We need a rotor for our benchtop ultracentrifuge that takes twelve ordinary 1.5 mL snap-cap tubes. Biology labs want to spin precipitates down in the tube they already have, and find the pellet at the tip, not smeared up the wall. They need at least 160,000 g there at the drive's 55,000 rpm, with samples up to 1.5 g/mL. The tubes are 10.8 mm across under a 13 mm rim, taper at 17 degrees near the tip, and are 40 mm long when shut.

The chamber is evacuated, but the tubes must stay in room air. If two leak (3 mL), the liquid has to stay inside. There's room for 130 mm across and 65 mm high, and the drive takes 0.85 kg loaded. The hub's post has 11.97 mm lands and a 90 degree base, and stands 15 mm into the rotor. Newer hubs grip by themselves. Older ones don't, so the rotor must lock into the post's 8.7 mm bore, which has a groove 10 mm across and 2 wide, centred 6 mm above the rotor's foot. The speed sensor reads two 3 x 2 mm magnets, opposite each other on a 27 mm circle underneath.

People wear gloves and have no tools. Opening and closing should take under 2.5 N m. Locking and releasing should be done with the rotor closed, under 15 N, so that you can see and feel the state, and survive a 40 N shove. It gets washed, wiped with 70% ethanol and autoclaved at 121 C. Each rotor must balance to G2.5 and pass a proof spin at 110% speed. We'll sell 500 a year and want to build it for under 600 euros.

## Design

## What 55,000 rpm does to twelve tubes

The speed is 5,760 rad/s. 160,000 g then needs a sample radius of about 47 mm. A full tube weighs about 3.3 g, and with its mass centred near 38 mm radius it pushes outward with 0.0033 × 0.038 × 5,760² ≈ 4.2 kN. The plastic can't carry that, so the cavity must support it all round.

The other loads are small beside the rotor's own pull: 1 bar lifting the lid, 2.5 N m on the lid and 40 N on the lock.

## Choices that fix the layout

| Choice | Alternative | Why it loses |
|---|---|---|
| Tubes fixed at 45 degrees | Swinging buckets | Twelve 13 mm rims side by side need a 24.3 mm radius. Adding 40 mm of tube leaves 0.7 mm for a bucket inside the 65 mm radius |
| | Fixed at 30 degrees | At the same mouth radius the sample gets about 159,000 g. Only 0.37 of the field pulls along the cone's outer wall, against 0.60 at 45 degrees, so pellets smear |
| Aluminium 7075-T6 | Titanium | Also strong enough, but 1.6 times as dense: about 1.1 kg loaded, and dearer to buy and cut |
| Lid screwed in the centre | Thread round the rim | At 39 mm radius, 2.5 N m clamps with only about 2.5 / (0.2 × 0.078) = 160 N |
| Push to lock, push to release | Twist knob | The free hub turns too, so a second hand must hold the rotor |

## A body that carries itself

The cavities span radii of 25 to 55 mm. Neighbouring tube caps clear each other by 0.4 mm, so twelve is the limit at this radius. Each cavity has an 11 mm bore, straight for 17 mm, then the tube's own 17 degree cone to 6.4 mm. It ends in a drill point rounded to R2. That avoids a special form tool, but the tube's tip can settle about 0.5 mm into it.

A plain disc of 57 mm radius with a small hole gives a first figure: 0.83 × 2,800 × 5,760² × 0.057² ≈ 250 MPa, under 0.6 of the alloy's yield, about 440 in bar this thick. With cavities and dense samples I estimate a 280 MPa peak, to be proved by spinning. The flank slopes to follow the cavities and shed outer mass. The thinnest wall, at the tips, is 1.7 mm, and the trough round the central boss has an R4 root.

## Room air in, leaks in

Two O-rings in the lid seal on the body: one on the collar, one on the boss. Air between the grooves' far walls, 78 and 15.4 mm across, lifts the lid with about 460 N. An M10 × 1.25 stud at 2 N m pulls with at most 2 / (0.2 × 0.010) = 1,000 N. At its relief, 8.2 mm outside and 5.8 inside, the stress is then 1,460 / 26.4 ≈ 55 MPa. But the seals are expected to take about 1.6 N m before the lid seats. That leaves 0.4 / (0.2 × 0.010) = 200 N on the seat, less than the lift, so softer or thinner seals must free more of the torque.

The lid seats only on the central sleeve, which sets both seals' squeeze at 20%. Its rim stands 0.15 mm clear at rest, because the dish flattens at speed and a seated rim would load the stud. How much of the gap is left at 55,000 rpm has yet to be worked out.

A leak stands in a 75 mm recess behind a 70 mm lip. The section, about 18 mm² at 36 mm mean radius, holds 4.1 mL. Without the lip the liquid would press on the lid.

## Locking through a closed lid

A cap in the lid pushes a rod, which pushes a stem in the body. The stem wedges three 2.5 mm balls out to 9.45 mm, 0.42 mm proud of the 8.6 mm nose. At rest they lie inside it; their holes rise outward by 10 degrees, so they roll back.

A three-bladed cam and a ratchet ring give the two states. At 4.0 mm of travel the blades pass the ring's tips and snap into the cap's valleys: the click. As the finger lifts, they turn into shallow notches, with the cap flush. The next press sends them to deep slots, and the cap stands 2.5 mm proud.

The springs push back with 4.4 + 4.8 = 9.2 N at the snap; cam friction brings this to an estimated 10.5 N. At 4.4 mm the cap's head lands on the ring, so a shove bypasses the cam.

## Making 500 a year

This volume suits turned bar; a forging die would have few parts to pay for it.

| Piece | Material | Process and what it asks |
|---|---|---|
| Body | Aluminium 7075-T6 | Turned, cavities milled, black anodised; drive hole and ledge in one chucking |
| Lid | Aluminium 7075-T6 | Turned, knurl milled, blue anodised; a relief behind the stud's thread |
| Sleeve | Stainless 304 | Turned, cross-drilled; ductile, for staking over the balls |
| Stem | Stainless 420 | Turned, hardened, ground where the balls bear |
| Indexing cam | Stainless 420 | Turned, blades milled, hardened |
| Ratchet ring | Stainless 303 | Turned; slots wider than the cutter, 45 degree ramps |
| Push rod, cap | Stainless 303 | Turned, milled; 90 degree teeth on the cap |
| Two springs | Stainless 304 | Coiled |

Bought parts are EPDM O-rings 71 × 2 and 15 × 1.5, three balls, a 1 × 8 coiled pin, a 7 mm snap ring and two samarium-cobalt magnets.

## Order of assembly

1. Balance the anodised body and bond in the magnets.
2. Put the return spring, stem and snap ring into the sleeve. Insert the balls from outside and stake their holes.
3. Screw the sleeve into the body at 6 N m with thread lock, well above the lid's torque.
4. Put the ratchet ring, cam and rod on the cap, and join them with the cross pin.
5. Drop the cap spring into the lid and screw this plunger in with thread lock.
6. Fit the seals in silicone grease, as mineral grease swells EPDM, load the tubes, screw the lid on and cycle the latch on a master hub.
7. Check the balance, proof-spin and leak-test.

## Check against the brief

The model that follows doesn't have the interlock called for below; that, the lid's seating, the body's service life and the buyer's answer on forceps hold up its release.

| Target | Verdict |
|---|---|
| Twelve tubes | Met; caps clear by 0.4 mm |
| 160,000 g | Met: about 181,000 g inside the tube's tip |
| Pellet at the tip | To be tested |
| 130 × 65 mm | Met: 114 × 56.2 mm |
| 0.85 kg loaded | Met: under 0.8 kg with twelve full tubes |
| Hub and sensor | Sizes met: 12 H7 hole, 90 degree seat, balls at groove height, magnets on 27 mm; the lock's hold to be tested |
| 1.5 g/mL, 110% spin | To be tested; about 340 MPa expected at 110% |
| G2.5 | To be tested on each rotor; allows 0.43 µm × 680 g ≈ 0.3 g mm |
| Tubes in room air | To be tested, once the lid's clamp exceeds its lift |
| 3 mL leak | Volume met, 4.1 mL; retention to be tested |
| Lid under 2.5 N m | To be tested; set at 2 N m |
| Lock under 15 N, 40 N shove | To be tested; about 10.5 N expected before the interlock adds its share |
| Gloves, no tools | Missed for unloading: the tubes are drawn out with forceps. Lid and lock need no tool. Question to the buyer: may a pair come with each rotor? Finger room would take fewer tubes or a wider body |
| State seen and felt | Sight missed: the cap is 2.5 mm proud when released and flush when locked, but can also be flush on a rotor that isn't held. Click to be tested |
| Washing, ethanol | To be tested; mild detergent only |
| Autoclave at 121 C | To be tested, with the lid off and its seals in: EPDM stands steam to about 150 C, 29 above the cycle. Nitrile is good for about 100 C, 21 too few, and would have to come out each time |
| 600 euros | Not costed; aluminium, bar stock, standard cutters and bought small parts serve it |

Besides the lid's clamp, two weak spots can't stay as they are. Bleach and alkali attack the anodising, and a pitted body can burst: it needs a service life and regular crack tests, worked out from repeated spins of pitted bodies. The lid must be on before locking, and the lock released before the lid is opened; nothing enforces that order. Closed off the hub with the cap flush, the rotor would perch on its balls, look locked and could fly off. An interlock must let the cap stay down only while the rotor is home on the post; it has to be worked out, and may add parts and pressing force.

design.py (build123d, millimetres) builds the pieces and their assembly, and ends with product, the parts list, where each made piece names the folder of its shop programs. Its other words: bodies: what moves as one, the first standing still; joins: how the copies of a body hold; joints: a tree, each at 0 in the pose drawn; after: joints that move first; flexible: thin and springy; stops: copies that meet at the end of a range; followers: pushed along until they touch; springs: their two ends; order: each copy with the way it comes from, and how far; show: about six seconds of the product at work; set: formed after fitting; comes_out: pulls right out; prop: only held or worked on; pushed: stays until it is moved on; part_of: the larger machine; yearly: how many are made in a year; spec: the ratings, loads, sizes and flows of such a product; aside: pushed off its place meanwhile; tolerances: datums, sizes and fits that matter, by piece.

FILE: design.py
"""Fixed-angle ultracentrifuge rotor, 12 x 1.5 mL, 55,000 rpm, with its lid screwed shut and its hub latch released.

The cap in the lid pushes a sprung rod through a three-bladed cam. Past the tips of the ratchet ring the cam snaps round:
one press leaves it in the notches with the cap flush, the next lets it rise in the deep slots.
The rod pushes a sprung stem in the body, which wedges three balls out into a groove in the instrument's hub.
"""
from math import asin, atan2, cos, degrees, hypot, radians, sin, tan

from build123d import *

# Sizes that end in _Z are heights above the body's foot.

# Cavities: tube 1.5 hole, straight for 17 and then the tube's own 17 degree cone
PLACES, TUBE_ANGLE, R_MIN, R_MAX = 12, 45, 25, 55
HOLE_D, STRAIGHT, TAPER, MOUTH_D, MOUTH_Z = 11, 17, 17, 11.2, 34.9
END_D, POINT, DIMPLE_R = 6.4, 118, 2  # no cutter reaches round the ball end: it is a drill's point with its apex rounded out
PLACE_ANGLES = [(k + 0.5) * 360 / PLACES for k in range(PLACES)]
MOUTH_R = R_MIN + HOLE_D / 2 * cos(radians(TUBE_ANGLE))
CONE_END = STRAIGHT + (HOLE_D - END_D) / 2 / tan(radians(TAPER / 2))
END_DEPTH = (R_MAX - MOUTH_R - END_D / 2 * cos(radians(TUBE_ANGLE))) / sin(radians(TUBE_ANGLE))
HOLE_DEPTH = END_DEPTH + END_D / 2 / tan(radians(POINT / 2))

# Body: crack-tested, balanced in two planes to G2.5 (0.3 g mm) on the foot's face and the collar, and proof-spun at 110%
BODY_D, BODY_H, NOSE_R, FLANK_ANGLE, EDGE, FINE_EDGE = 114, 51.5, 5.5, 37, 0.3, 0.1
COLLAR_D, COLLAR_R, OPENING_D, LIP_H, LIP_R = 82, 1, 70, 2, 0.5
TRAP_D, TRAP_R = 75, 0.8  # holds a leak under the lip
BOSS_D, BOSS_Z = 21, 35
FOOT_D, FOOT_H, STEP_D, STEP_H = 36, 7, 39, 1
TROUGH_R, FOOT_R = 4, 1
# The hub's two lands centre the drive hole; its collar spreads with speed, grips the wall and carries the torque.
DRIVE_D, SEAT_D = 12, 18  # for lands of 11.97 and a 90 degree base
MAGNETS, MAGNET_D, MAGNET_H, MAGNET_PCD, MAGNET_PLAY = 2, 3, 2, 27, 0.1  # in heat-proof epoxy, for the overspeed sensor
SKIRT_R = BODY_D / 2 - NOSE_R + NOSE_R / tan(radians(45 - FLANK_ANGLE / 2))
COLLAR_Z = FOOT_H + (SKIRT_R - COLLAR_D / 2) / tan(radians(FLANK_ANGLE))
# The cavities open square into a cone; the boss falls to meet it at the same slope.
SLOPE = tan(radians(TUBE_ANGLE))
TRAP_Z = MOUTH_Z + (TRAP_D / 2 - MOUTH_R) * SLOPE
ROOT_R = (BOSS_D / 2 + MOUTH_R + (BOSS_Z - MOUTH_Z) / SLOPE) / 2
ROOT_Z = BOSS_Z - (ROOT_R - BOSS_D / 2) * SLOPE

# Sleeve: the bright ring in the boss. A stud driver screws it onto a ledge at 6 N m, with thread lock.
SLEEVE_THREAD, SLEEVE_TOP_Z = 15, 35.1
SLEEVE_PITCH, THREAD_Z, TAPPED_Z = 1, 30, 28.2  # M15 x 1, above the tap's lead and the bore's highest stress
SEAT_END_D, LEDGE_Z, LEDGE_R, SPIGOT_D, SPIGOT_Z = 13.7, 26.5, 0.2, 11.98, 16  # the spigot centres it in the drive hole
PILOT_BORE, PILOT_BORE_Z = 11.5, 28.6  # centres the lid
LID_THREAD, LID_PITCH, RELIEF_Z, RELIEF_W, RELIEF_DEPTH = 10, 1.25, 21.8, 2, 0.9  # M10 x 1.25, five turns
CHAMBER_D, CHAMBER_Z, GUIDE_D = 7, 8.1, 4.5
SNOUT_D, SNOUT_Z, SNOUT_R, LEAD_IN = 8.6, 3.2, 0.5, 0.7  # enters the hub's bore
THREAD_MOUTH_Z = PILOT_BORE_Z - (PILOT_BORE - LID_THREAD) / 2

# Ball lock
LOCK_ANGLES = (90, 210, 330)  # three balls
BALL_D, BALL_Z, BALL_RISE, BALL_HOLE_D, BALL_OUT = 2.5, 5.4, 10, 2.6, 3.55
TIP_D, TIP_Z, WEDGE_Z, LAND_D, LAND_Z, SHANK_D, SHANK_Z = 3.2, 5.5, 6.3, 4.45, 7.3, 4.7, 13.5
FLANGE_D, FLANGE_Z, FLANGE_H, PINTLE_D, PINTLE_R, STEM_TOP_Z = 6.85, 17.4, 0.8, 3.5, 0.5, 20.8
RING_WIRE, RING_GAP, RING_GROOVE_W = 0.8, 60, 1  # DIN 7993 B7, which spinning presses into its groove
SPRING_D, WIRE, COILS, SPRING_FREE = 6.3, 0.5, 5, 14  # 2.6 N at rest, 5 N at full stroke
RING_Z, SPRING_L = FLANGE_Z + FLANGE_H + RING_WIRE / 2, FLANGE_Z - CHAMBER_Z
BALL_IN = (TIP_D + BALL_D) / 2 / cos(radians(BALL_RISE))

# Lid: it is clamped on the sleeve alone, as the boss shortens and the dish flattens at top speed
LID_D, RIM_H, LID_EDGE = 82, 4.5, 0.7
DISH_D, FLOOR_D, DISH_DEPTH, DISH_R = 66, 34, 10, 2
KNURLS, KNURL_R, KNURL_DEPTH = 300, 0.5, 0.2
UNDER_D, HUB_D, RIM_GAP, PILOT_D, PILOT_Z, STUD_END_Z = 68, 24, 0.15, 11.47, 29, 21
CAM_ROOM_D, CAM_ROOM_Z, SPRING_ROOM_D, SPRING_ROOM_Z, ROD_HOLE = 8.6, 30.5, 5.8, 22.2, 4.2
LID_Z = BODY_H + RIM_GAP
LID_FLOOR, LID_HUB, LID_PILOT, LID_END = RIM_H - DISH_DEPTH, SLEEVE_TOP_Z - LID_Z, PILOT_Z - LID_Z, STUD_END_Z - LID_Z

# Lid seals: EPDM O-rings in silicone grease, stretched 2.7% to stay in their grooves and squeezed by 20%
OUTER_RING, OUTER_CORD, INNER_RING, INNER_CORD, SQUEEZED = 71, 2, 15, 1.5, 0.8
OUTER_GLAND, INNER_GLAND = (73, 2.5, SQUEEZED * OUTER_CORD), (15.4, 2.2, SQUEEZED * INNER_CORD)  # bore, width, height
GLANDS = [(*OUTER_GLAND, BODY_H), (*INNER_GLAND, BOSS_Z)]

# Cap: proud when released, flush when locked; the cam snaps 1.5 below flush, and the head then lands on the ratchet ring
CAP_D, CAP_H, CAP_EDGE, PROUD, POCKET_PLAY, POCKET_EDGE = 12.7, 3, 0.4, 2.5, 0.3, 0.2
STALK_D, STALK_BORE, STALK_BORE_Z, TOOTH_H, TOOTH_LEAD, STROKE = 5.9, 2.6, 43, 0.7, 7.5, 4.4
PIN_D, PIN_L, PIN_WEB = 1, 8, 0.5  # ISO 8750: keys the cap in the ring and ties it to the rod
CAP_TOP_Z = LID_Z + LID_FLOOR + PROUD

# Ratchet ring: deep slots and notches by turns, with 45 degree ramps; screwed in by the cap, with thread lock
STATIONS, SLOT_W, SLOT_R, NOTCH_H, COVER = 12, 1.2, 4.3, 1.5, 1.2
RATCHET_BORE, CROWN_D, PLUG_D, PLUG_H, PLUG_PLAIN = 6, 8.4, 11, 4, 1.4
RATCHET_THREAD, RATCHET_PITCH, POCKET_Z, PLUG_RELIEF_W = 12, 0.75, 41.1, 1.5  # M12 x 0.75, running out into a relief
RATCHET_TOP_Z = CAP_TOP_Z - CAP_H - STROKE
PLUG_Z, PIN_Z = RATCHET_TOP_Z - PLUG_H, RATCHET_TOP_Z - COVER - PIN_D / 2
PLUG_RELIEF_Z, VALLEY_Z = PLUG_Z + PLUG_RELIEF_W, PIN_Z - PIN_D / 2 - PIN_WEB
DROP = STALK_D / 2 * sin(radians(TOOTH_LEAD))  # the blades' fall into the cap's valleys, which is the click
RIDGE_Z = VALLEY_Z - DROP
TIPS_Z = RIDGE_Z - PROUD - NOTCH_H

# Indexing cam and push rod, greased
BLADES, BLADE_W, BLADE_H, BLADE_R, CAM_D, CAM_HUB_D, CAM_H, CAM_BORE = 3, 1.1, 2.6, 0.75, 8, 4.8, 5.6, 2.6
JOURNAL_D, ROD_TOP_Z, FLOAT, THRUST_D, THRUST_H, ROD_FLANGE_D, ROD_D = 2.5, 41.8, 0.5, 3.2, 0.2, 5.5, 4
CAP_SPRING_D, CAP_WIRE, CAP_COILS, CAP_SPRING_FREE = 5.4, 0.45, 5, 12.8  # 2 N at rest, 4.6 N at full stroke
CAM_Z = RIDGE_Z - CAM_H
ROD_FLANGE_Z = CAM_Z - THRUST_H - FLANGE_H
CAP_SPRING_L, ROD_SLOT_L = ROD_FLANGE_Z - SPRING_ROOM_Z, PIN_D + 2 * FLOAT

# Tube 1.5 with its snap cap shut; one balanced pair is loaded, weighed with its samples
TUBE_D, TUBE_L, TUBE_CONE_L, TUBE_TIP_R, TUBE_WALL = 10.8, 39, 18, 3.15, 1
TUBE_RIM_D, TUBE_RIM_H, TUBE_CAP_H, TAB_L, TAB_W = 13, 1.2, 1, 17, 4
TUBE_SEAT = HOLE_DEPTH + TUBE_TIP_R - TUBE_TIP_R / sin(radians(POINT / 2))


def corners(sketch, *points):
    """The sketch's vertices nearest to these points."""
    return [sketch.vertices().sort_by_distance((*point, 0))[0] for point in points]


def radial_plane(angle, z=0, rise=0):
    """Through the axis, z outward, y up."""
    return Plane(Rot(0, 0, angle) * Pos(0, 0, z) * Rot(0, -rise, 0) * Plane.YZ.location)


CAVITY_PLANES = [Plane(Rot(0, 0, a) * Pos(MOUTH_R, 0, MOUTH_Z) * Rot(0, -TUBE_ANGLE, 0)) for a in PLACE_ANGLES]
TUBE_PLANES = CAVITY_PLANES[:: PLACES // 2]
STATION_ANGLES = [k * 360 / STATIONS for k in range(STATIONS)]
BALL_PLANES = [radial_plane(a, BALL_Z, BALL_RISE) for a in LOCK_ANGLES]  # rising outward, so that freed balls roll back


def make_cavity():
    with BuildPart() as cavity:
        with BuildSketch(Plane.XZ):
            Polygon((0, -HOLE_DEPTH), (END_D / 2, -END_DEPTH), (END_D / 2, -CONE_END), (HOLE_D / 2, -STRAIGHT),
                    (HOLE_D / 2, (HOLE_D - MOUTH_D) / 2), (MOUTH_D / 2 + 1, 1), (0, 1), align=None)
            with Locations((0, DIMPLE_R - HOLE_DEPTH)):
                Circle(DIMPLE_R)
            split(bisect_by=Plane.YZ)
        revolve()
    return cavity.part


def body_section():
    collar, opening, trap, lip_z, step_z = COLLAR_D / 2, OPENING_D / 2, TRAP_D / 2, BODY_H - LIP_H, FOOT_H - STEP_H
    with BuildSketch() as section:
        Polygon((0, 0), (FOOT_D / 2, 0), (FOOT_D / 2, step_z), (STEP_D / 2, step_z), (STEP_D / 2 + STEP_H, FOOT_H),
                (SKIRT_R, FOOT_H), (collar, COLLAR_Z), (collar, BODY_H), (opening, BODY_H), (opening, lip_z), (trap, lip_z),
                (trap, TRAP_Z), (ROOT_R, ROOT_Z), (BOSS_D / 2, BOSS_Z), (0, BOSS_Z), align=None)
        fillet(corners(section, (SKIRT_R, FOOT_H)), NOSE_R)
        fillet(corners(section, (FOOT_D / 2, step_z)), FOOT_R)
        fillet(corners(section, (collar, BODY_H)), COLLAR_R)
        fillet(corners(section, (opening, BODY_H), (opening, lip_z)), LIP_R)
        fillet(corners(section, (trap, lip_z), (trap, TRAP_Z)), TRAP_R)
        fillet(corners(section, (ROOT_R, ROOT_Z)), TROUGH_R)
        chamfer(corners(section, (FOOT_D / 2, 0)), EDGE)
    return section.sketch


def make_body():
    cavity = make_cavity()
    with BuildPart() as body:
        with BuildSketch(Plane.XZ):
            add(body_section())
        revolve()
        # Drive hole with its seat, then the sleeve's thread and ledge
        with Locations(Plane.XY.reverse()):
            CounterSinkHole(DRIVE_D / 2, SEAT_D / 2, counter_sink_angle=90)
        with Locations((0, 0, BOSS_Z)):
            CounterSinkHole(SLEEVE_THREAD / 2, SLEEVE_THREAD / 2 + FINE_EDGE, BOSS_Z - TAPPED_Z, 90)
            Hole((SLEEVE_THREAD - SLEEVE_PITCH) / 2, BOSS_Z - LEDGE_Z)
        ledge = body.edges().filter_by_position(Axis.Z, LEDGE_Z, LEDGE_Z).filter_by(GeomType.CIRCLE).sort_by(SortBy.RADIUS)
        fillet(ledge[1], LEDGE_R)
        chamfer(ledge[0], FINE_EDGE)
        with Locations(*CAVITY_PLANES):
            add(cavity, mode=Mode.SUBTRACT)
        with PolarLocations(MAGNET_PCD / 2, MAGNETS):
            Hole((MAGNET_D + MAGNET_PLAY) / 2, MAGNET_H + MAGNET_PLAY)
    return body.part


def lid_section():
    rim, hub, pilot, stud = LID_D / 2, HUB_D / 2, PILOT_D / 2, LID_THREAD / 2
    neck = -(UNDER_D - HUB_D) * DISH_DEPTH / (DISH_D - FLOOR_D)
    with BuildSketch() as section:
        Polygon((0, LID_END), (stud, LID_END), (stud, LID_PILOT), (pilot, LID_PILOT), (pilot, LID_HUB), (hub, LID_HUB), (hub, neck),
                (UNDER_D / 2, 0), (rim, 0), (rim, RIM_H), (DISH_D / 2, RIM_H), (FLOOR_D / 2, LID_FLOOR), (0, LID_FLOOR), align=None)
        fillet(corners(section, (FLOOR_D / 2, LID_FLOOR), (hub, neck)), DISH_R)
        fillet(corners(section, (pilot, LID_HUB)), EDGE)
        chamfer(corners(section, (rim, RIM_H)), LID_EDGE)
        chamfer(corners(section, (stud, LID_END)), RELIEF_DEPTH)
        chamfer(corners(section, (rim, 0), (hub, LID_HUB), (pilot, LID_PILOT)), EDGE)
    return section.sketch


def make_lid():
    """Its origin is the middle of the rim's lower face."""
    pocket, floor_z = (CAP_D + POCKET_PLAY) / 2, LID_Z + LID_FLOOR
    with BuildPart() as lid:
        with BuildSketch(Plane.XZ):
            add(lid_section())
            # Thread relief, and grooves for the outer and the inner O-ring
            with Locations((LID_THREAD / 2 - RELIEF_DEPTH, LID_PILOT - RELIEF_W)):
                Rectangle(RELIEF_DEPTH, RELIEF_W, align=Align.MIN, mode=Mode.SUBTRACT)
            for bore, width, height, z in GLANDS:
                with Locations((bore / 2, z - LID_Z)):
                    Rectangle(width, height, align=Align.MIN, mode=Mode.SUBTRACT)
        revolve()
        # The cap's pocket, the ratchet ring's thread, relief and ledge, rooms for cam and spring, the rod's hole
        with Locations((0, 0, LID_FLOOR)):
            CounterSinkHole(pocket, pocket + POCKET_EDGE, floor_z - POCKET_Z, 90)
            Hole(RATCHET_THREAD / 2, floor_z - PLUG_Z)
            Hole(CAM_ROOM_D / 2, floor_z - CAM_ROOM_Z)
            Hole(SPRING_ROOM_D / 2, floor_z - SPRING_ROOM_Z)
            Hole(ROD_HOLE / 2)
        # Straight knurl
        with BuildSketch():
            with PolarLocations(LID_D / 2 - KNURL_DEPTH + KNURL_R, KNURLS):
                Circle(KNURL_R)
        extrude(amount=RIM_H, mode=Mode.SUBTRACT)
    return lid.part


def sleeve_section():
    thread, end, spigot, snout = SLEEVE_THREAD / 2, SEAT_END_D / 2, SPIGOT_D / 2, SNOUT_D / 2
    with BuildSketch() as section:
        Polygon((0, SNOUT_Z), (snout, SNOUT_Z), (snout, SPIGOT_Z), (spigot, SPIGOT_Z), (spigot, LEDGE_Z), (end, LEDGE_Z),
                (end, THREAD_Z - thread + end), (thread, THREAD_Z), (thread, SLEEVE_TOP_Z), (0, SLEEVE_TOP_Z), align=None)
        fillet(corners(section, (snout, SPIGOT_Z)), SNOUT_R)
        chamfer(corners(section, (snout, SNOUT_Z)), LEAD_IN)
        chamfer(corners(section, (spigot, SPIGOT_Z), (thread, SLEEVE_TOP_Z)), EDGE)
    return section.sketch


def make_sleeve(staked=True):
    """Like the pieces of the latch, it has its origin on the axis, level with the body's foot."""
    with BuildPart() as sleeve:
        with BuildSketch(Plane.XZ):
            add(sleeve_section())
            # Groove for the snap ring, which bears on its upper wall
            with Locations((0, RING_Z + RING_WIRE / 2)):
                Rectangle(CHAMBER_D / 2 + RING_WIRE / 2, RING_GROOVE_W, align=(Align.MIN, Align.MAX), mode=Mode.SUBTRACT)
        revolve()
        # The lid's pilot bore, its thread with the relief, the spring's chamber, the stem's guide
        with Locations((0, 0, SLEEVE_TOP_Z)):
            CounterSinkHole(PILOT_BORE / 2, PILOT_BORE / 2 + EDGE, SLEEVE_TOP_Z - PILOT_BORE_Z, 90)
        with Locations((0, 0, PILOT_BORE_Z)):
            CounterSinkHole(LID_THREAD / 2, PILOT_BORE / 2, PILOT_BORE_Z - RELIEF_Z + RELIEF_W, 90)
            Hole(CHAMBER_D / 2, PILOT_BORE_Z - CHAMBER_Z)
            Hole(GUIDE_D / 2)
        # Ball holes; a cupped punch stakes their mouths in round the balls
        with BuildSketch(*BALL_PLANES):
            Circle(BALL_HOLE_D / 2)
        extrude(amount=BALL_OUT if staked else SNOUT_D, mode=Mode.SUBTRACT)
        if staked:
            with Locations(*[plane.offset(BALL_OUT) for plane in BALL_PLANES]):
                Sphere(BALL_HOLE_D / 2, arc_size1=0, align=(Align.CENTER, Align.CENTER, Align.MIN), mode=Mode.SUBTRACT)
    return sleeve.part


def stem_section():
    tip, land, shank, flange, pintle = (d / 2 for d in (TIP_D, LAND_D, SHANK_D, FLANGE_D, PINTLE_D))
    with BuildSketch() as section:
        Polygon((0, TIP_Z), (tip, TIP_Z), (tip, WEDGE_Z), (land, LAND_Z), (land, SHANK_Z), (shank, SHANK_Z), (shank, FLANGE_Z),
                (flange, FLANGE_Z), (flange, FLANGE_Z + FLANGE_H), (pintle, FLANGE_Z + FLANGE_H), (pintle, STEM_TOP_Z),
                (0, STEM_TOP_Z), align=None)
        fillet(corners(section, (pintle, FLANGE_Z + FLANGE_H)), PINTLE_R)
        chamfer(corners(section, (tip, TIP_Z)), FINE_EDGE)
        chamfer(corners(section, (pintle, STEM_TOP_Z)), EDGE)
    return section.sketch


def make_stem():
    with BuildPart() as stem:
        with BuildSketch(Plane.XZ):
            add(stem_section())
        revolve()
    return stem.part


def ratchet_section():
    bore, crown, plug, thread = (d / 2 for d in (RATCHET_BORE, CROWN_D, PLUG_D, RATCHET_THREAD))
    with BuildSketch() as section:
        Polygon((bore, TIPS_Z), (crown, TIPS_Z), (crown, PLUG_Z), (plug, PLUG_Z), (plug, PLUG_Z + PLUG_PLAIN - thread + plug),
                (thread, PLUG_Z + PLUG_PLAIN), (thread, RATCHET_TOP_Z), (bore, RATCHET_TOP_Z), align=None)
    return section.sketch


def make_ratchet():
    wall = SLOT_W / 2
    with BuildPart() as ring:
        with BuildSketch(Plane.XZ):
            add(ratchet_section())
        revolve()
        # Deep slots, then the notches between them
        for first, depth in ((0, RATCHET_TOP_Z - COVER - TIPS_Z), (STATION_ANGLES[1], NOTCH_H)):
            with BuildSketch(Plane.XY.offset(TIPS_Z)):
                with PolarLocations(0, STATIONS // 2, first):
                    SlotCenterPoint((SLOT_R / 2, 0), (SLOT_R, 0), SLOT_W)
            extrude(amount=depth, mode=Mode.SUBTRACT)
        # From the wall of each, a ramp rises to the next
        with BuildSketch(*[radial_plane(a, TIPS_Z).offset(STALK_D / 2 - EDGE) for a in STATION_ANGLES]):
            Polygon((wall, 0), (wall + SLOT_W, 0), (wall + SLOT_W, SLOT_W), align=None)
        extrude(amount=CROWN_D - STALK_D, mode=Mode.SUBTRACT)
    return ring.part


def make_cam():
    blade_z, top_z, side = RIDGE_Z - BLADE_H, RIDGE_Z - BLADE_W, BLADE_W / 2
    with BuildPart() as cam:
        with BuildSketch(Plane.XY.offset(blade_z)) as star:
            Circle(CAM_HUB_D / 2)
            with PolarLocations(CAM_D / 2, BLADES):
                Rectangle(CAM_D, BLADE_W)
            fillet(star.vertices().sort_by_distance((0, 0, 0))[: 2 * BLADES], BLADE_R)
        extrude(amount=top_z - blade_z)
        # Each blade rises at 45 degrees to a ridge on its leading side
        with BuildSketch(*[radial_plane(k * 360 / BLADES, top_z) for k in range(BLADES)]):
            Polygon((-side, 0), (side, 0), (side, BLADE_W), align=None)
        extrude(amount=CAM_D)
        with Locations((0, 0, CAM_Z)):
            Cylinder(CAM_HUB_D / 2, blade_z - CAM_Z, align=(Align.CENTER, Align.CENTER, Align.MIN))
            Cylinder(CAM_D / 2, CAM_H, align=(Align.CENTER, Align.CENTER, Align.MIN), mode=Mode.INTERSECT)
            Hole(CAM_BORE / 2)
    return cam.part


def rod_section():
    rod, flange, thrust, journal = (d / 2 for d in (ROD_D, ROD_FLANGE_D, THRUST_D, JOURNAL_D))
    with BuildSketch() as section:
        Polygon((0, STUD_END_Z), (rod, STUD_END_Z), (rod, ROD_FLANGE_Z), (flange, ROD_FLANGE_Z), (flange, CAM_Z - THRUST_H),
                (thrust, CAM_Z - THRUST_H), (thrust, CAM_Z), (journal, CAM_Z), (journal, ROD_TOP_Z), (0, ROD_TOP_Z), align=None)
        chamfer(corners(section, (rod, STUD_END_Z), (journal, ROD_TOP_Z)), EDGE)
    return section.sketch


def make_rod():
    """Its small thrust face lets the cam turn even when dry; its slot lets the cam ride over the cap's teeth."""
    with BuildPart() as rod:
        with BuildSketch(Plane.XZ):
            add(rod_section())
        revolve()
        with BuildSketch(radial_plane(0, PIN_Z)):
            SlotOverall(ROD_SLOT_L + SLOT_W - PIN_D, SLOT_W, rotation=90)
        extrude(amount=JOURNAL_D, both=True, mode=Mode.SUBTRACT)
    return rod.part


def make_cap():
    end, head_z, ridge = VALLEY_Z - TOOTH_H, CAP_TOP_Z - CAP_H, BLADE_W / 2
    with BuildPart() as cap:
        with BuildSketch(Plane.XZ) as section:
            Polygon((0, end), (STALK_D / 2, end), (STALK_D / 2, head_z), (CAP_D / 2, head_z), (CAP_D / 2, CAP_TOP_Z), (0, CAP_TOP_Z), align=None)
            chamfer(corners(section, (CAP_D / 2, CAP_TOP_Z)), CAP_EDGE)
        revolve()
        with Locations((0, 0, end)):
            Hole(STALK_BORE / 2, STALK_BORE_Z - end)
        with Locations(radial_plane(0, PIN_Z)):
            Hole(PIN_D / 2)
        # Valleys, a little ahead of the blades' ridges
        with BuildSketch(*[radial_plane(a + TOOTH_LEAD, end) for a in STATION_ANGLES]):
            Polygon((ridge - TOOTH_H, 0), (ridge + TOOTH_H, 0), (ridge, TOOTH_H), align=None)
        extrude(amount=STALK_D, mode=Mode.SUBTRACT)
    return cap.part


def hollow_round(outer, inner, length):
    with BuildPart() as tube:
        with BuildSketch():
            Circle(outer / 2)
            Circle(inner / 2, mode=Mode.SUBTRACT)
        extrude(amount=length)
    return tube.part


def make_spring():
    return hollow_round(SPRING_D, SPRING_D - 2 * WIRE, SPRING_L)


def make_cap_spring():
    return hollow_round(CAP_SPRING_D, CAP_SPRING_D - 2 * CAP_WIRE, CAP_SPRING_L)


def make_pin():
    return hollow_round(PIN_D, PIN_D / 2, PIN_L)


def make_magnet():
    with BuildPart() as magnet:
        Cylinder(MAGNET_D / 2, MAGNET_H, align=(Align.CENTER, Align.CENTER, Align.MIN))
    return magnet.part


def make_ball():
    with BuildPart() as ball:
        Sphere(BALL_D / 2)
    return ball.part


def make_o_ring(gland, cord):
    """As it lies in its groove, stretched."""
    with BuildPart() as ring:
        Torus((gland[0] + cord) / 2, cord / 2)
    return ring.part


def make_snap_ring():
    with BuildPart() as ring:
        with BuildSketch(Plane.XZ):
            with Locations((CHAMBER_D / 2, 0)):
                Circle(RING_WIRE / 2)
        revolve(revolution_arc=360 - RING_GAP)
    return ring.part


def tube_form(radius, tip_r, tip):
    """Half section of a straight tube that tapers to a round tip."""
    run = TUBE_CONE_L - tip_r
    slant = degrees(atan2(radius, run) - asin(tip_r / hypot(radius, run)))
    with BuildSketch() as form:
        with BuildLine():
            Polyline((0, tip), (0, TUBE_L), (radius, TUBE_L), (radius, tip + TUBE_CONE_L))
            end = CenterArc((0, tip + tip_r), tip_r, -90, 90 - slant)
            Line(end @ 1, (radius, tip + TUBE_CONE_L))
        make_face()
    return form.sketch


def make_tube():
    """Its origin is its tip."""
    with BuildPart() as tube:
        with BuildSketch(Plane.XZ):
            add(tube_form(TUBE_D / 2, TUBE_TIP_R, 0))
            with Locations((0, TUBE_L - TUBE_RIM_H)):
                Rectangle(TUBE_RIM_D / 2, TUBE_RIM_H + TUBE_CAP_H, align=Align.MIN)
            add(tube_form(TUBE_D / 2 - TUBE_WALL, TUBE_TIP_R - TUBE_WALL, TUBE_WALL), mode=Mode.SUBTRACT)
        revolve()
        # Hinge and thumb tab
        with BuildSketch(Plane.XY.offset(TUBE_L)):
            SlotOverall(TAB_L, TAB_W)
        extrude(amount=TUBE_CAP_H)
    return tube.part


if __name__ == "__main__":
    ball, magnet, tube = make_ball(), make_magnet(), make_tube()
    assembly = Compound(children=[
        Location() * make_body(),  # Body-1
        *[place * magnet for place in PolarLocations(MAGNET_PCD / 2, MAGNETS)],  # Speed magnet
        Location() * make_sleeve(),  # Sleeve-1
        *[plane.offset(BALL_IN).location * ball for plane in BALL_PLANES],  # Lock ball
        Pos(0, 0, CHAMBER_Z) * make_spring(),  # Return spring-1
        Location() * make_stem(),  # Stem-1
        Pos(0, 0, RING_Z) * make_snap_ring(),  # Snap ring-1
        Pos(0, 0, LID_Z) * make_lid(),  # Lid-1
        Pos(0, 0, BODY_H + OUTER_GLAND[2] / 2) * make_o_ring(OUTER_GLAND, OUTER_CORD),  # Outer O-ring-1
        Pos(0, 0, BOSS_Z + INNER_GLAND[2] / 2) * make_o_ring(INNER_GLAND, INNER_CORD),  # Inner O-ring-1
        Pos(0, 0, SPRING_ROOM_Z) * make_cap_spring(),  # Cap spring-1
        Location() * make_rod(),  # Push rod-1
        Location() * make_cam(),  # Indexing cam-1
        Location() * make_ratchet(),  # Ratchet ring-1
        Location() * make_cap(),  # Cap-1
        radial_plane(0, PIN_Z).offset(-PIN_L / 2).location * make_pin(),  # Cross pin-1
        *[plane.offset(-TUBE_SEAT).location * tube for plane in TUBE_PLANES],  # Tube
    ])

UP, DOWN = [0, 0, 1], [0, 0, -1]
SEALS_MET, OPEN, OFF = (360 * lift / LID_PITCH for lift in (OUTER_CORD - OUTER_GLAND[2], THREAD_MOUTH_Z - RELIEF_Z, 65))
SNAP, BLADE_PLAY, ROD_GAP, TUBE_OUT, ON_HUB = PROUD + NOTCH_H, SLOT_W - BLADE_W, STUD_END_Z - STEM_TOP_Z, 50, 15
RIM_R, SEAT_R, LEDGE_MID_R = COLLAR_D / 2 - COLLAR_R - EDGE, (PILOT_BORE + SLEEVE_THREAD) / 4, (DRIVE_D + SEAT_END_D) / 4
DRIVE_WALL, SPIGOT_WALL, PILOT_WALL = [DRIVE_D / 2, 0, FOOT_H], [SPIGOT_D / 2, 0, RELIEF_Z], [PILOT_D / 2, 0, (LID_PILOT + LID_HUB) / 2]
GRIPS = {"Lid-1": [LID_D / 2, 0, LID_Z + RIM_H / 2], "Cap-1": [0, 0, CAP_TOP_Z], "Body-1": [COLLAR_D / 2, 0, TRAP_Z],
         "Tube-1": TUBE_PLANES[0].from_local_coords((-TAB_L / 2, 0, TUBE_L - TUBE_SEAT))}
LID_DRAG = [["Outer O-ring-1", "Body-1"], ["Inner O-ring-1", "Body-1"], ["Lid-1", "Sleeve-1"], "grease"]
CAP_DRAG = ["Cap spring-1", "Return spring-1", ["Indexing cam-1", "Ratchet ring-1"]]
CLICK = [[SNAP, 10.5], [SNAP + 0.05, 8.5], [STROKE, 9]]


def thread(male, d, pitch, z0, z1):
    return {"male": male, "d": d, "pitch": pitch, "from": [0, 0, z0], "to": [0, 0, z1]}


def act(name, grip, by, curve, **where):
    return {"act": name, "from": curve[0][0], "to": curve[-1][0], "grip": grip, "at": GRIPS[grip], "by": by, "curve": curve,
            "source": "worked", **where}


def click():
    """The cap goes down, the cam snaps into its valleys, and the ring's ramps turn it on over the cap's teeth to the next station."""
    valley = BLADE_PLAY - DROP
    path = ((STROKE, 0, 0.5), (STROKE, valley, 0.2), (SNAP, valley, 0.2), (PROUD + DROP - FLOAT, FLOAT, 0.5), (PROUD, 0, 0.3))
    return [{"move": {"press": press, "rod": rod}, "seconds": seconds} for press, rod, seconds in path]


product = {
    "name": "Fixed-angle ultracentrifuge rotor, 12 x 1.5 mL",
    "yearly": 500,
    "part_of": "benchtop ultracentrifuge",
    "pieces": {
        "Body": {"folder": "body", "material": "aluminium 7075-T6", "finish": "#1c1c20 anodised aluminium",
                 "threads": [thread(False, SLEEVE_THREAD, SLEEVE_PITCH, BOSS_Z, TAPPED_Z)]},
        "Lid": {"folder": "lid", "material": "aluminium 7075-T6", "finish": "#126c94 anodised aluminium",
                "threads": [thread(True, LID_THREAD, LID_PITCH, LID_END, LID_PILOT - RELIEF_W),
                            thread(False, RATCHET_THREAD, RATCHET_PITCH, POCKET_Z - LID_Z, PLUG_RELIEF_Z - LID_Z)]},
        "Sleeve": {"folder": "sleeve", "material": "stainless steel 304", "finish": "stainless steel", "set": True,
                   "threads": [thread(True, SLEEVE_THREAD, SLEEVE_PITCH, THREAD_Z, SLEEVE_TOP_Z),
                               thread(False, LID_THREAD, LID_PITCH, THREAD_MOUTH_Z, RELIEF_Z)]},
        "Stem": {"folder": "stem", "material": "stainless steel 420", "finish": "stainless steel"},
        "Ratchet ring": {"folder": "ratchet_ring", "material": "stainless steel 303", "finish": "stainless steel",
                         "threads": [thread(True, RATCHET_THREAD, RATCHET_PITCH, PLUG_Z + PLUG_PLAIN, RATCHET_TOP_Z)]},
        "Indexing cam": {"folder": "indexing_cam", "material": "stainless steel 420", "finish": "stainless steel"},
        "Push rod": {"folder": "push_rod", "material": "stainless steel 303", "finish": "stainless steel"},
        "Cap": {"folder": "cap", "material": "stainless steel 303", "finish": "stainless steel"},
        "Return spring": {"folder": "spring", "material": "stainless steel 304", "finish": "stainless steel"},
        "Cap spring": {"folder": "cap_spring", "material": "stainless steel 304", "finish": "stainless steel"},
        "Lock ball": {"bought": f"BALL {BALL_D}", "material": "stainless steel 420"},
        "Cross pin": {"bought": f"coiled spring pin ISO 8750 {PIN_D} x {PIN_L}", "material": "stainless steel 420", "finish": "stainless steel"},
        "Snap ring": {"bought": f"round wire snap ring DIN 7993 B{CHAMBER_D}", "material": "stainless spring steel 301",
                      "finish": "stainless steel", "flexible": True},
        "Speed magnet": {"bought": f"MAGNET {MAGNET_D}x{MAGNET_H}", "material": "samarium-cobalt Sm2Co17"},
        "Outer O-ring": {"bought": f"ORING {OUTER_RING}x{OUTER_CORD}", "material": "rubber EPDM"},
        "Inner O-ring": {"bought": f"ORING {INNER_RING}x{INNER_CORD}", "material": "rubber EPDM"},
        "Tube": {"bought": "microcentrifuge tube 1.5 mL, 11 x 39", "material": "PP medical", "finish": "clear", "grams": 3, "prop": True},
    },
    "bodies": {
        "rotor": ["Body-1"],
        "lid": ["Lid-1", "Outer O-ring-1", "Inner O-ring-1", "Ratchet ring-1", "Cap spring-1"],
        "cap": ["Cap-1", "Cross pin-1"],
        "rod": ["Push rod-1"],
        "cam": ["Indexing cam-1"],
        "stem": ["Stem-1"],
        **{f"ball {n}": [f"Lock ball-{n}"] for n in (1, 2, 3)},
        **{f"tube {n}": [f"Tube-{n}"] for n in (1, 2)},
    },
    "joins": [
        *[[ring, "Lid-1", "press"] for ring in ("Outer O-ring-1", "Inner O-ring-1")],  # stretched on by hand
        *[[f"Speed magnet-{n}", "Body-1", "glue"] for n in (1, 2)],
        ["Cross pin-1", "Cap-1", "press"],
        ["Snap ring-1", "Sleeve-1", "snap"],
    ],
    "joints": [
        {"name": "lid", "type": "screw", "on": "rotor", "moves": "lid", "at": [0, 0, BOSS_Z], "axis": UP, "pitch": LID_PITCH,
         "range": [0, OFF], "comes_out": True},  # past OPEN it is lifted without turning
        {"name": "press", "type": "slide", "on": "lid", "moves": "cap", "at": [0, 0, PIN_Z], "axis": DOWN, "range": [0, STROKE]},
        {"name": "rod", "type": "slide", "on": "cap", "moves": "rod", "at": [0, 0, PIN_Z], "axis": DOWN, "range": [-DROP, FLOAT],
         "after": {"press": STROKE}},
        {"name": "index", "type": "hinge", "on": "rod", "moves": "cam", "at": [0, 0, CAM_Z], "axis": UP},
        {"name": "stem", "type": "slide", "on": "rotor", "moves": "stem", "at": [0, 0, FLANGE_Z], "axis": DOWN, "range": [0, STROKE + FLOAT - ROD_GAP]},
        *[{"name": f"ball {n}", "type": "slide", "on": "rotor", "moves": f"ball {n}", "at": plane.offset(BALL_IN).origin,
           "axis": plane.z_dir, "range": [0, BALL_OUT - BALL_IN]} for n, plane in enumerate(BALL_PLANES, 1)],
        *[{"name": f"tube {n}", "type": "slide", "on": "rotor", "moves": f"tube {n}", "at": plane.origin, "axis": plane.z_dir,
           "range": [0, TUBE_OUT], "comes_out": True, "after": {"lid": OFF}} for n, plane in enumerate(TUBE_PLANES, 1)],
    ],
    "stops": [
        {"joint": "lid", "at": 0, "between": ["Lid-1", "Sleeve-1"]},
        {"joint": "press", "at": 0, "between": ["Cross pin-1", "Ratchet ring-1"]},
        {"joint": "press", "at": STROKE, "between": ["Cap-1", "Ratchet ring-1"]},
        {"joint": "stem", "at": 0, "between": ["Stem-1", "Snap ring-1"]},
    ],
    "followers": [
        {"joint": "index", "between": ["Indexing cam-1", "Cap-1", "Ratchet ring-1"], "pushed": True},
        {"joint": "stem", "between": ["Stem-1", "Push rod-1"], "toward": -1},
        *[{"joint": f"ball {n}", "between": [f"Lock ball-{n}", "Stem-1"], "toward": -1} for n in (1, 2, 3)],
    ],
    "springs": [{"copy": "Return spring-1", "from": ["rotor", [0, 0, CHAMBER_Z]], "to": ["stem", [0, 0, FLANGE_Z]]},
                {"copy": "Cap spring-1", "from": ["lid", [0, 0, SPRING_ROOM_Z]], "to": ["rod", [0, 0, ROD_FLANGE_Z]]}],
    "order": [
        {"put": ["Body-1"]},
        {"put": ["Speed magnet-1", "Speed magnet-2"], "from": DOWN, "travel": 5},
        {"group": "latch", "steps": [
            {"put": ["Sleeve-1"]},
            {"put": ["Return spring-1"], "from": UP, "travel": 30},
            {"put": ["Stem-1"], "from": UP, "travel": 30},
            {"put": ["Snap ring-1"], "from": UP, "travel": 20},
            *[{"put": [f"Lock ball-{n}"], "from": plane.z_dir, "travel": 6} for n, plane in enumerate(BALL_PLANES, 1)]]},
        {"put": ["@latch"], "from": UP, "travel": 50},  # screwed in, as are the plunger and the lid
        *[{"put": [f"Tube-{n}"], "from": plane.z_dir, "travel": TUBE_OUT} for n, plane in enumerate(TUBE_PLANES, 1)],
        {"group": "lid", "steps": [
            {"put": ["Lid-1"]},
            {"put": ["Cap spring-1"], "from": UP, "travel": 35},
            {"group": "plunger", "steps": [
                {"put": ["Cap-1"]},
                {"put": ["Ratchet ring-1"], "from": DOWN, "travel": 10},
                {"put": ["Indexing cam-1"], "from": DOWN, "travel": 10},
                {"put": ["Push rod-1"], "from": DOWN, "travel": 15},
                {"put": ["Cross pin-1"], "from": [1, 0, 0], "travel": 12, "aside": {"Ratchet ring-1": [0, 0, CAP_H]}}]},
            {"put": ["@plunger"], "from": UP, "travel": 40},
            {"put": ["Inner O-ring-1", "Outer O-ring-1"], "from": DOWN, "travel": 25}]},
        {"put": ["@lid"], "from": UP, "travel": 30},
    ],
    "show": [
        *click(), *click(), {"move": {"press": 0}, "seconds": 0.4},  # lock, release
        {"move": {"lid": OPEN}, "seconds": 0.6}, {"move": {"lid": OFF}, "seconds": 0.8},
        {"move": {"tube 1": TUBE_L}, "seconds": 1},
    ],
    "tolerances": {  # all that spins runs true to the drive hole; the seals' faces are held to the sleeve's two seats
        "Body": {"general": "ISO 2768-fH", "datums": [[LEDGE_MID_R, 0, LEDGE_Z], DRIVE_WALL],
                 "features": [{"at": DRIVE_WALL, "size": "H7", "ra": 0.8}, {"at": [COLLAR_D / 2, 0, TRAP_Z], "position": 0.03},
                              *[{"at": [r, 0, z], "place": 0.03, "ra": 0.8} for r, z in ((RIM_R, BODY_H), (BOSS_D / 2 - 1, BOSS_Z))],
                              *[{"at": list(plane.offset(-STRAIGHT / 2).origin), "d": HOLE_D, "position": 0.05} for plane in CAVITY_PLANES]]},
        "Sleeve": {"general": "ISO 2768-fH", "datums": [[LEDGE_MID_R, 0, LEDGE_Z], SPIGOT_WALL],
                   "features": [{"at": SPIGOT_WALL, "size": "h7"}, {"at": [SEAT_R, 0, SLEEVE_TOP_Z], "place": 0.02},
                                {"at": [PILOT_BORE / 2, 0, THREAD_Z], "size": "H7", "position": 0.02}]},
        "Lid": {"general": "ISO 2768-fH", "datums": [[SEAT_R, 0, LID_HUB], PILOT_WALL],
                "features": [{"at": PILOT_WALL, "size": "h7"}, {"at": [RIM_R, 0, 0], "place": 0.03},
                             *[{"at": [(bore + width) / 2, 0, z + height - LID_Z], "place": 0.03} for bore, width, height, z in GLANDS]]},
    },
    "spec": {
        "size": [BODY_D, BODY_D, LID_Z + RIM_H], "grams": 680, "rpm": 55000, "rcf": 186000, "bar": 1, "range_c": [2, 121],
        "mates": [["Body-1", "tube 1.5 hole"]],
        "wetted": ["Tube-1", "Body-1", "Lid-1", "Outer O-ring-1", "Inner O-ring-1"],
        "meets": ["water", "ethanol", "autoclave"],  # autoclaved with the lid off and its seals in
        "loads": [{"on": "Lid-1", "newtons": 460, "way": UP}, {"joint": "lid", "newton_metres": 2}, {"joint": "press", "newtons": 44}],
        "acts": [
            act("tube into hole", "Tube-1", [["Tube-1", "Body-1"]], [[TUBE_OUT, -0.03], [0, -0.02]], joint="tube 1", hold="Body-1"),
            act("rotor lid", "Lid-1", LID_DRAG, [[OPEN, 10], [SEALS_MET, 15], [SEALS_MET / 2, 500], [2, 1600], [0, 2000]],
                joint="lid", hold="Body-1"),
            act("set the rotor on the hub", "Body-1", ["weight"], [[ON_HUB, -7], [0, -7]], mate="drive hub"),
            act("press to lock", "Cap-1", CAP_DRAG, [[0, 2.3], [ROD_GAP, 5.3], *CLICK], joint="press", hold="Body-1"),
            act("press to release", "Cap-1", CAP_DRAG, [[PROUD, 8.5], *CLICK], joint="press", hold="Body-1"),
            act("lift", "Body-1", ["weight"], [[0, 7], [ON_HUB, 7]], mate="drive hub"),
            act("rotor lid open", "Lid-1", LID_DRAG, [[0, 1800], [2, 1400], [SEALS_MET / 2, 450], [SEALS_MET, 15], [OPEN, 10]],
                joint="lid", hold="Body-1"),
            act("tube from hole, with forceps", "Tube-1", [["Tube-1", "Body-1"]], [[0, 0.03], [TUBE_OUT, 0.03]], joint="tube 1", hold="Body-1"),
        ],
    },
}
